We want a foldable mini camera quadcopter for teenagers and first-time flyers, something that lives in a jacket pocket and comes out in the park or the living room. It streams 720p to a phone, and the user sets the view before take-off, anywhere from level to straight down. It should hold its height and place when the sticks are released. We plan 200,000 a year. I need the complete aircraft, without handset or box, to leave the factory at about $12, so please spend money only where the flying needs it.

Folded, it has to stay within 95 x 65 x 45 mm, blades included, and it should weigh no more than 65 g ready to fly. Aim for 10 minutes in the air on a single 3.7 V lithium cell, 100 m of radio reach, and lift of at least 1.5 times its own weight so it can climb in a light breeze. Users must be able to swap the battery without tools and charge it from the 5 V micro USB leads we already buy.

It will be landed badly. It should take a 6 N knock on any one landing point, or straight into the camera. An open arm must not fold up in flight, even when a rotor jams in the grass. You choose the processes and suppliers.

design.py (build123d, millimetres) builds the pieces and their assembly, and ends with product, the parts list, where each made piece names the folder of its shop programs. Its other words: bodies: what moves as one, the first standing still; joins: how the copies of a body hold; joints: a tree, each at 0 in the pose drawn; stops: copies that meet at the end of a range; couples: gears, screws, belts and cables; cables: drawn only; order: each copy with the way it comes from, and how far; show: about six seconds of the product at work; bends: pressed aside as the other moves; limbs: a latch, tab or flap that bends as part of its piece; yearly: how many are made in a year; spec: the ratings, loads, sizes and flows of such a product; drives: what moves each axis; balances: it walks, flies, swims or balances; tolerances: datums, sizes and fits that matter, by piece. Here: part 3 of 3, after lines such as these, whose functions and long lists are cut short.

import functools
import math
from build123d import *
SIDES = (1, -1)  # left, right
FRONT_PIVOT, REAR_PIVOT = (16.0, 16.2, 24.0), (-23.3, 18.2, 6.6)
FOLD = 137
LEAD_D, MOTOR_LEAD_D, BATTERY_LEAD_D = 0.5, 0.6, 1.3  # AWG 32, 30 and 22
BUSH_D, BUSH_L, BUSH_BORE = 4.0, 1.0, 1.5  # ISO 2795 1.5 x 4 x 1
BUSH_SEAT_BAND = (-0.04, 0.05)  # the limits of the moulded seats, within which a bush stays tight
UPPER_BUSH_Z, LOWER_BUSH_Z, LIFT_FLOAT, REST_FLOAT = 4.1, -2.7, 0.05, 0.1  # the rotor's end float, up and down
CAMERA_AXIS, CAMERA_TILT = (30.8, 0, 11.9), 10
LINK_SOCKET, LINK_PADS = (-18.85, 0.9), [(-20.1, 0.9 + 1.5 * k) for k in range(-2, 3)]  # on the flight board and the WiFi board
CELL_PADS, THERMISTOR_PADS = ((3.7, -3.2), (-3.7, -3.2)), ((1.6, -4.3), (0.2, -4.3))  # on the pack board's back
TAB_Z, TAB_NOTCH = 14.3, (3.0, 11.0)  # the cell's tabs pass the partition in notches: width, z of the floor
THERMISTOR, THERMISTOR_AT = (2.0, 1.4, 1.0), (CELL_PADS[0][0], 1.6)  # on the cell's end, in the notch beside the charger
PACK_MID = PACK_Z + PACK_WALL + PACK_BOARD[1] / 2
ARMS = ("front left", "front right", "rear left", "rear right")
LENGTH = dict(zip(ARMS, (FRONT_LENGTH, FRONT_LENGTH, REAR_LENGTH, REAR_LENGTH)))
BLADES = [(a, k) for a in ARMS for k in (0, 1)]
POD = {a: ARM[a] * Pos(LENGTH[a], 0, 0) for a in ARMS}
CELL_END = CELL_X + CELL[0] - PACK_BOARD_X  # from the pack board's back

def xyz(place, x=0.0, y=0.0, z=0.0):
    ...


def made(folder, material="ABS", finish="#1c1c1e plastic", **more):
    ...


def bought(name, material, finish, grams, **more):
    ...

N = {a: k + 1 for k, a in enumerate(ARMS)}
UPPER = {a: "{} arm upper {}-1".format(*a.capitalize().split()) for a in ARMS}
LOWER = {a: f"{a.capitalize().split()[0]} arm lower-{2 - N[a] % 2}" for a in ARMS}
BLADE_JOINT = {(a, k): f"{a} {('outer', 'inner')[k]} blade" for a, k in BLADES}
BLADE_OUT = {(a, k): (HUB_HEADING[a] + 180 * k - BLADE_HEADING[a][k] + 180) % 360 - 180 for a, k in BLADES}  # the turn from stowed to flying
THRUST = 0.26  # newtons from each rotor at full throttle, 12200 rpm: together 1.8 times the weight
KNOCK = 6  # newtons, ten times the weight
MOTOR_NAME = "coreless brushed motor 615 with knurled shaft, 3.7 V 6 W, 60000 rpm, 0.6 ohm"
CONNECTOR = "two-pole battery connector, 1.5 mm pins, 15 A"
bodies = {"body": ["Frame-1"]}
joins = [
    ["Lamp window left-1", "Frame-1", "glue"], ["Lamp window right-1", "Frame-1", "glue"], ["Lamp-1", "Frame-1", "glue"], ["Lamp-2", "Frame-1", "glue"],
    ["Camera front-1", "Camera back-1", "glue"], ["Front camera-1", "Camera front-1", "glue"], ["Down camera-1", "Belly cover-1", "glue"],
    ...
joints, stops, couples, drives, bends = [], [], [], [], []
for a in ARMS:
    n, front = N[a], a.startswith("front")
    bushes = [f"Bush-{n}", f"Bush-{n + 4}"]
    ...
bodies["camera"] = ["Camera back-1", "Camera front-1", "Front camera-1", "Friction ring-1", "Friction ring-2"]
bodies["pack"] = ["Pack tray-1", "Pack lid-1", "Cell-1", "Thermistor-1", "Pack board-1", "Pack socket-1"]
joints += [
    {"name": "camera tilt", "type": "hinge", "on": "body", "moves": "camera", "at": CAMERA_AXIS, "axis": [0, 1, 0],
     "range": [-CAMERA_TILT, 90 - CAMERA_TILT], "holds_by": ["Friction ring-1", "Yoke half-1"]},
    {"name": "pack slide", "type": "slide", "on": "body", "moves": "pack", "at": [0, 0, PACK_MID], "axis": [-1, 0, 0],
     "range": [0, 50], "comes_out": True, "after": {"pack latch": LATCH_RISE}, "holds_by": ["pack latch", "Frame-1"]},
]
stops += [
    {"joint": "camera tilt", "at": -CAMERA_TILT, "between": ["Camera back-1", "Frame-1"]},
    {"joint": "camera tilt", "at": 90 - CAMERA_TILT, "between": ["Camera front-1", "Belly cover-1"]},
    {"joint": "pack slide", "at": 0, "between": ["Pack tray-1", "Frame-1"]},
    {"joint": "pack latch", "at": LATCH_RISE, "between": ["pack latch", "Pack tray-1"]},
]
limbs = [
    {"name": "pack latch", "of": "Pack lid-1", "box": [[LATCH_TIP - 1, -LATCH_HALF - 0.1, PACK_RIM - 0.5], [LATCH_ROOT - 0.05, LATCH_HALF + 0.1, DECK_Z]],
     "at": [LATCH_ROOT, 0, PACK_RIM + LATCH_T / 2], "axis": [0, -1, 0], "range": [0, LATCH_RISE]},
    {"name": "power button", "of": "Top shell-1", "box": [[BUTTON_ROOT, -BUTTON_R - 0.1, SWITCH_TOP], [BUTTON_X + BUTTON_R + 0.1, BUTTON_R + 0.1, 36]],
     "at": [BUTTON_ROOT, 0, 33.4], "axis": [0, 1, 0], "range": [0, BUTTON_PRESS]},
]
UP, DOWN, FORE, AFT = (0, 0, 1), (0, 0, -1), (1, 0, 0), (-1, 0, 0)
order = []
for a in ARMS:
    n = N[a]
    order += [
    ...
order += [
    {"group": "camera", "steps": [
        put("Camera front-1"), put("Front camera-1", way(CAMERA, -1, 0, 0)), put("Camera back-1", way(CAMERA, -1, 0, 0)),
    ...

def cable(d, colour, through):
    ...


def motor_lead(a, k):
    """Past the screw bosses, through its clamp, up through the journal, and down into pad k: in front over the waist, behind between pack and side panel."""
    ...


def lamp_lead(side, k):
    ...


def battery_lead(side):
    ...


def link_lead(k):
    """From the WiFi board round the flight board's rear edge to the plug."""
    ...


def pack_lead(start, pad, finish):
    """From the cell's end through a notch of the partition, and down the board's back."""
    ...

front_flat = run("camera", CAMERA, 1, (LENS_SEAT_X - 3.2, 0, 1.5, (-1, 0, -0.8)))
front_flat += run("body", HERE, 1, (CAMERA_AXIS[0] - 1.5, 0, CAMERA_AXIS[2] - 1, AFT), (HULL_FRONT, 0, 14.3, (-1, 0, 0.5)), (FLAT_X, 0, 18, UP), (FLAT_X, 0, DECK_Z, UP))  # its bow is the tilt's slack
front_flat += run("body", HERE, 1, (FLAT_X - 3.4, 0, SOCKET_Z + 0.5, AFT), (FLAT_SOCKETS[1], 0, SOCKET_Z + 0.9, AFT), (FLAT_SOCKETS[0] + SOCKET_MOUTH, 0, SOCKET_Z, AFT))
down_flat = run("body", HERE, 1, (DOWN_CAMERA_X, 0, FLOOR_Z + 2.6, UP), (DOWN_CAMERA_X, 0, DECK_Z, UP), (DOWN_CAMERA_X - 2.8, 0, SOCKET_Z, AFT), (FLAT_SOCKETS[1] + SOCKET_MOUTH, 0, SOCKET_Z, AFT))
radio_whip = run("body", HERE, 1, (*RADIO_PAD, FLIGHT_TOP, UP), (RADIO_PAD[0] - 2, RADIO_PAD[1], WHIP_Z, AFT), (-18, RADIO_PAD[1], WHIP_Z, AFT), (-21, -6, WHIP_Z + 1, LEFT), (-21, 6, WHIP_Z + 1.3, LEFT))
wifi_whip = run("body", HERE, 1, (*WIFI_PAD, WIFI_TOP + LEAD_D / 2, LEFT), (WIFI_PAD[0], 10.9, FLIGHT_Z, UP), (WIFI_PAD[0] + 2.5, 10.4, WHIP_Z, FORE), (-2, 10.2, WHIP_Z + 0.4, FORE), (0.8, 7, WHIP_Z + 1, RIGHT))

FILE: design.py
# Rails: VBAT, 3.7 V, 3 A in hover and 7 A at full throttle, from the cell through the pack board, socket, plug and the two AWG 22 leads to J1 of the flight board.
#   The pack board's switches are its fuse: they open at 12 to 15 A, within the plug's rating, and when the cell is over- or undercharged.
#   +3V0, 60 mA, from U5 of the flight board: controller, inertial sensor, barometer and receiver, all on that board and all working down to 2 V.
#   +3V3, 500 mA, from U2 of the WiFi board, behind the boost stage U4, which holds it with VBAT down to 2.5 V; +2V8, 40 mA, from U3 for the front sensor.
#   The WiFi board takes VBAT through the link leads, which plug into J2 of the flight board.
#   VUSB, 5 V and 0.7 A: a switching charger gives the cell 0.8 A while its thermistor reads 0 to 45 C, and loses 0.25 W; a lamp shows that it charges.
# Motors, 1.6 A each and 5 A stalled: Q1 front left, Q2 front right, Q3 rear left, Q4 rear right, two AWG 30 leads each.
#   Each has a shunt that the controller reads. It ramps each start, and stops all four when one draws over 3 A for 0.1 s.
#   Motors with white and black leads are wired to turn the other way from those with red and blue ones.
# Lamps: from VBAT through R10 and R11 into two open-drain pins of the controller. Cameras: J2 and J3 of the WiFi board, a port and a flat cable each.
# The button SW1 is an input of the controller, which stops the motors, as does the handset; pulling the pack isolates everything. There are no brakes or encoders.
# The flat cables are 6 and 4.2 mm wide and the cell's tabs 2 mm; each is given by its thickness
cables = [
    *[motor_lead(a, k) for a in ARMS for k in (0, 1)],
    *[lamp_lead(s, k) for s in SIDES for k in (0, 1)],
    *[battery_lead(s) for s in SIDES],
    *[link_lead(k) for k in range(len(LINK_PADS))],
    *[pack_lead((x, TAB_Z - PACK_MID, CELL_END), (x, y), "nickel") for x, y in CELL_PADS],
    *[pack_lead((THERMISTOR_AT[0] - 0.4 * (k + 1), THERMISTOR_AT[1], CELL_END + THERMISTOR[2]), pad, "black rubber") for k, pad in enumerate(THERMISTOR_PADS)],
    cable(0.2, "#b8741a", front_flat), cable(0.2, "#b8741a", down_flat), cable(LEAD_D, "grey", radio_whip), cable(LEAD_D, "grey", wifi_whip),
]

show = [
    {"move": {f"{a} fold": FOLD for a in ARMS[:2]}, "seconds": 1},
    {"move": {f"{a} fold": FOLD for a in ARMS[2:]}, "seconds": 1},
    {"move": {BLADE_JOINT[b]: BLADE_OUT[b] for b in BLADES}, "seconds": 0.7},
    {"light": True, "seconds": 0.3},
    {"move": {**{f"{a} rotor": 1440 for a in ARMS}, "camera tilt": 90 - CAMERA_TILT}, "seconds": 2, "steady": True},
    {"move": {**{f"{a} rotor": 2880 for a in ARMS}, "camera tilt": -CAMERA_TILT}, "seconds": 2, "steady": True},
]

SCREWS = {"Hub screw": "1.2x3.5", "Pod screw": "1.2x4", **dict.fromkeys(("Arm screw", "Board screw", "Shell screw", "Tail screw"), "1.4x4"), "Yoke screw": "1.4x8"}
loads = [{"on": f"Hub-{N[a]}", "newtons": THRUST, "way": UP} for a in ARMS]
loads += [{"on": LOWER[a], "newtons": KNOCK, "way": UP, "at": xyz(POD[a], -1, 0, -FRONT_PIVOT[2])} for a in ARMS[:2]]  # a hard landing
loads += [{"on": "Camera front-1", "newtons": KNOCK, "way": AFT}]
bush_seats = {half[a].rsplit("-", 1)[0]: [LENGTH[a], 0, z + BUSH_L / 2] for a in ARMS for half, z in ((UPPER, UPPER_BUSH_Z), (LOWER, LOWER_BUSH_Z))}

product = {
    "name": "Folding mini camera quadcopter",
    "yearly": 200000,
    "pieces": {
        "Frame": made("frame"),
        "Top shell": made("top_shell", finish="#2c2d30 plastic"),
        "Belly cover": made("belly"),
        "Lamp window left": made("lamp_window_left", "PC", "smoked grey clear plastic"),
        "Lamp window right": made("lamp_window_right", "PC", "smoked grey clear plastic"),
        "Front arm upper left": made("front_upper_left"),
        "Front arm upper right": made("front_upper_right"),
        "Rear arm upper left": made("rear_upper_left"),
        "Rear arm upper right": made("rear_upper_right"),
        "Front arm lower": made("front_lower"),
        "Rear arm lower": made("rear_lower"),
        "Detent spring": made("detent_spring", "acetal (POM)", flexible=True),
        "Pinion": made("pinion", "PA6", "white plastic"),
        "Crown gear": made("crown_gear", "acetal (POM)", "white plastic"),
        "Rotor shaft": made("rotor_shaft", "stainless steel 304", "stainless steel"),
        "Hub": made("hub"),
        "Hub cap": made("hub_cap"),
        "Blade CCW": made("blade_ccw", "PP", "#2c2d30 plastic"),
        "Blade CW": made("blade_cw", "PP", "#2c2d30 plastic"),
        "Camera front": made("camera_front"),
        "Camera back": made("camera_back"),
        "Yoke half": made("yoke_half"),
        "Pack tray": made("pack_tray"),
        "Pack lid": made("pack_lid"),
        "Flight board": made("flight_board", "FR4", "green plastic"),
        "WiFi board": made("wifi_board", "FR4", "green plastic"),
        "Pack board": made("pack_board", "FR4", "green plastic"),
        "Barometer foam": made("barometer_foam", "foam", "dark grey foam"),
        "Foam tape": made("foam_tape", "foam", "black foam"),
        "Motor can": bought(MOTOR_NAME, "steel", "nickel", 1.5),
        "Motor rotor": bought(MOTOR_NAME, "copper", "copper", 0.4),
        "Bush": bought("oiled sintered bronze bush ISO 2795 1.5 x 4 x 1", "sintered bronze", "bronze", 0.07),
        "Thermistor": bought("NTC thermistor 10 k, epoxy bead with leads", "plastic", "black plastic", 0.02),
        "Front camera": bought("camera module 6.5 x 6.5 with JPEG encoder, 720p, 8-bit port and flat cable, 3.3 V and 2.8 V", "plastic", "black plastic", 0.3),
        "Down camera": bought("optical-flow camera module 5.5 x 5.5 with SPI port and flat cable, 3.3 V", "plastic", "black plastic", 0.2),
        "Cell": bought("lithium polymer pouch cell 102040, 3.7 V 800 mAh, 25 C, with taped tabs 9 mm long", "aluminium", "aluminium", 15),
        "Pack socket": bought(f"socket of a {CONNECTOR}", "PA6", "white plastic", 0.2),
        "Battery plug": bought(f"plug of a {CONNECTOR}", "PA6", "white plastic", 0.25),
        "Friction ring": {"bought": "ORING 2.5x1"},
        "Lamp": {"bought": "LED 3"},
        **{name: {"bought": f"TAPPING {size}", "finish": "blackened steel"} for name, size in SCREWS.items()},
    },
    "bodies": bodies,
    "joins": joins,
    "joints": joints,
    "stops": stops,
    "couples": couples,
    "limbs": limbs,
    "bends": bends,
    "drives": drives,
    "balances": True,
    "cables": cables,
    "order": order,
    "show": show,
    "tolerances": {piece: {"features": [{"at": seat, "size": BUSH_SEAT_BAND}]} for piece, seat in bush_seats.items()},
    "spec": {"size": [80, 50, 40], "grams": 58, "volts": 3.7, "watts": 13, "run_hours": 0.17, "loads": loads},
}
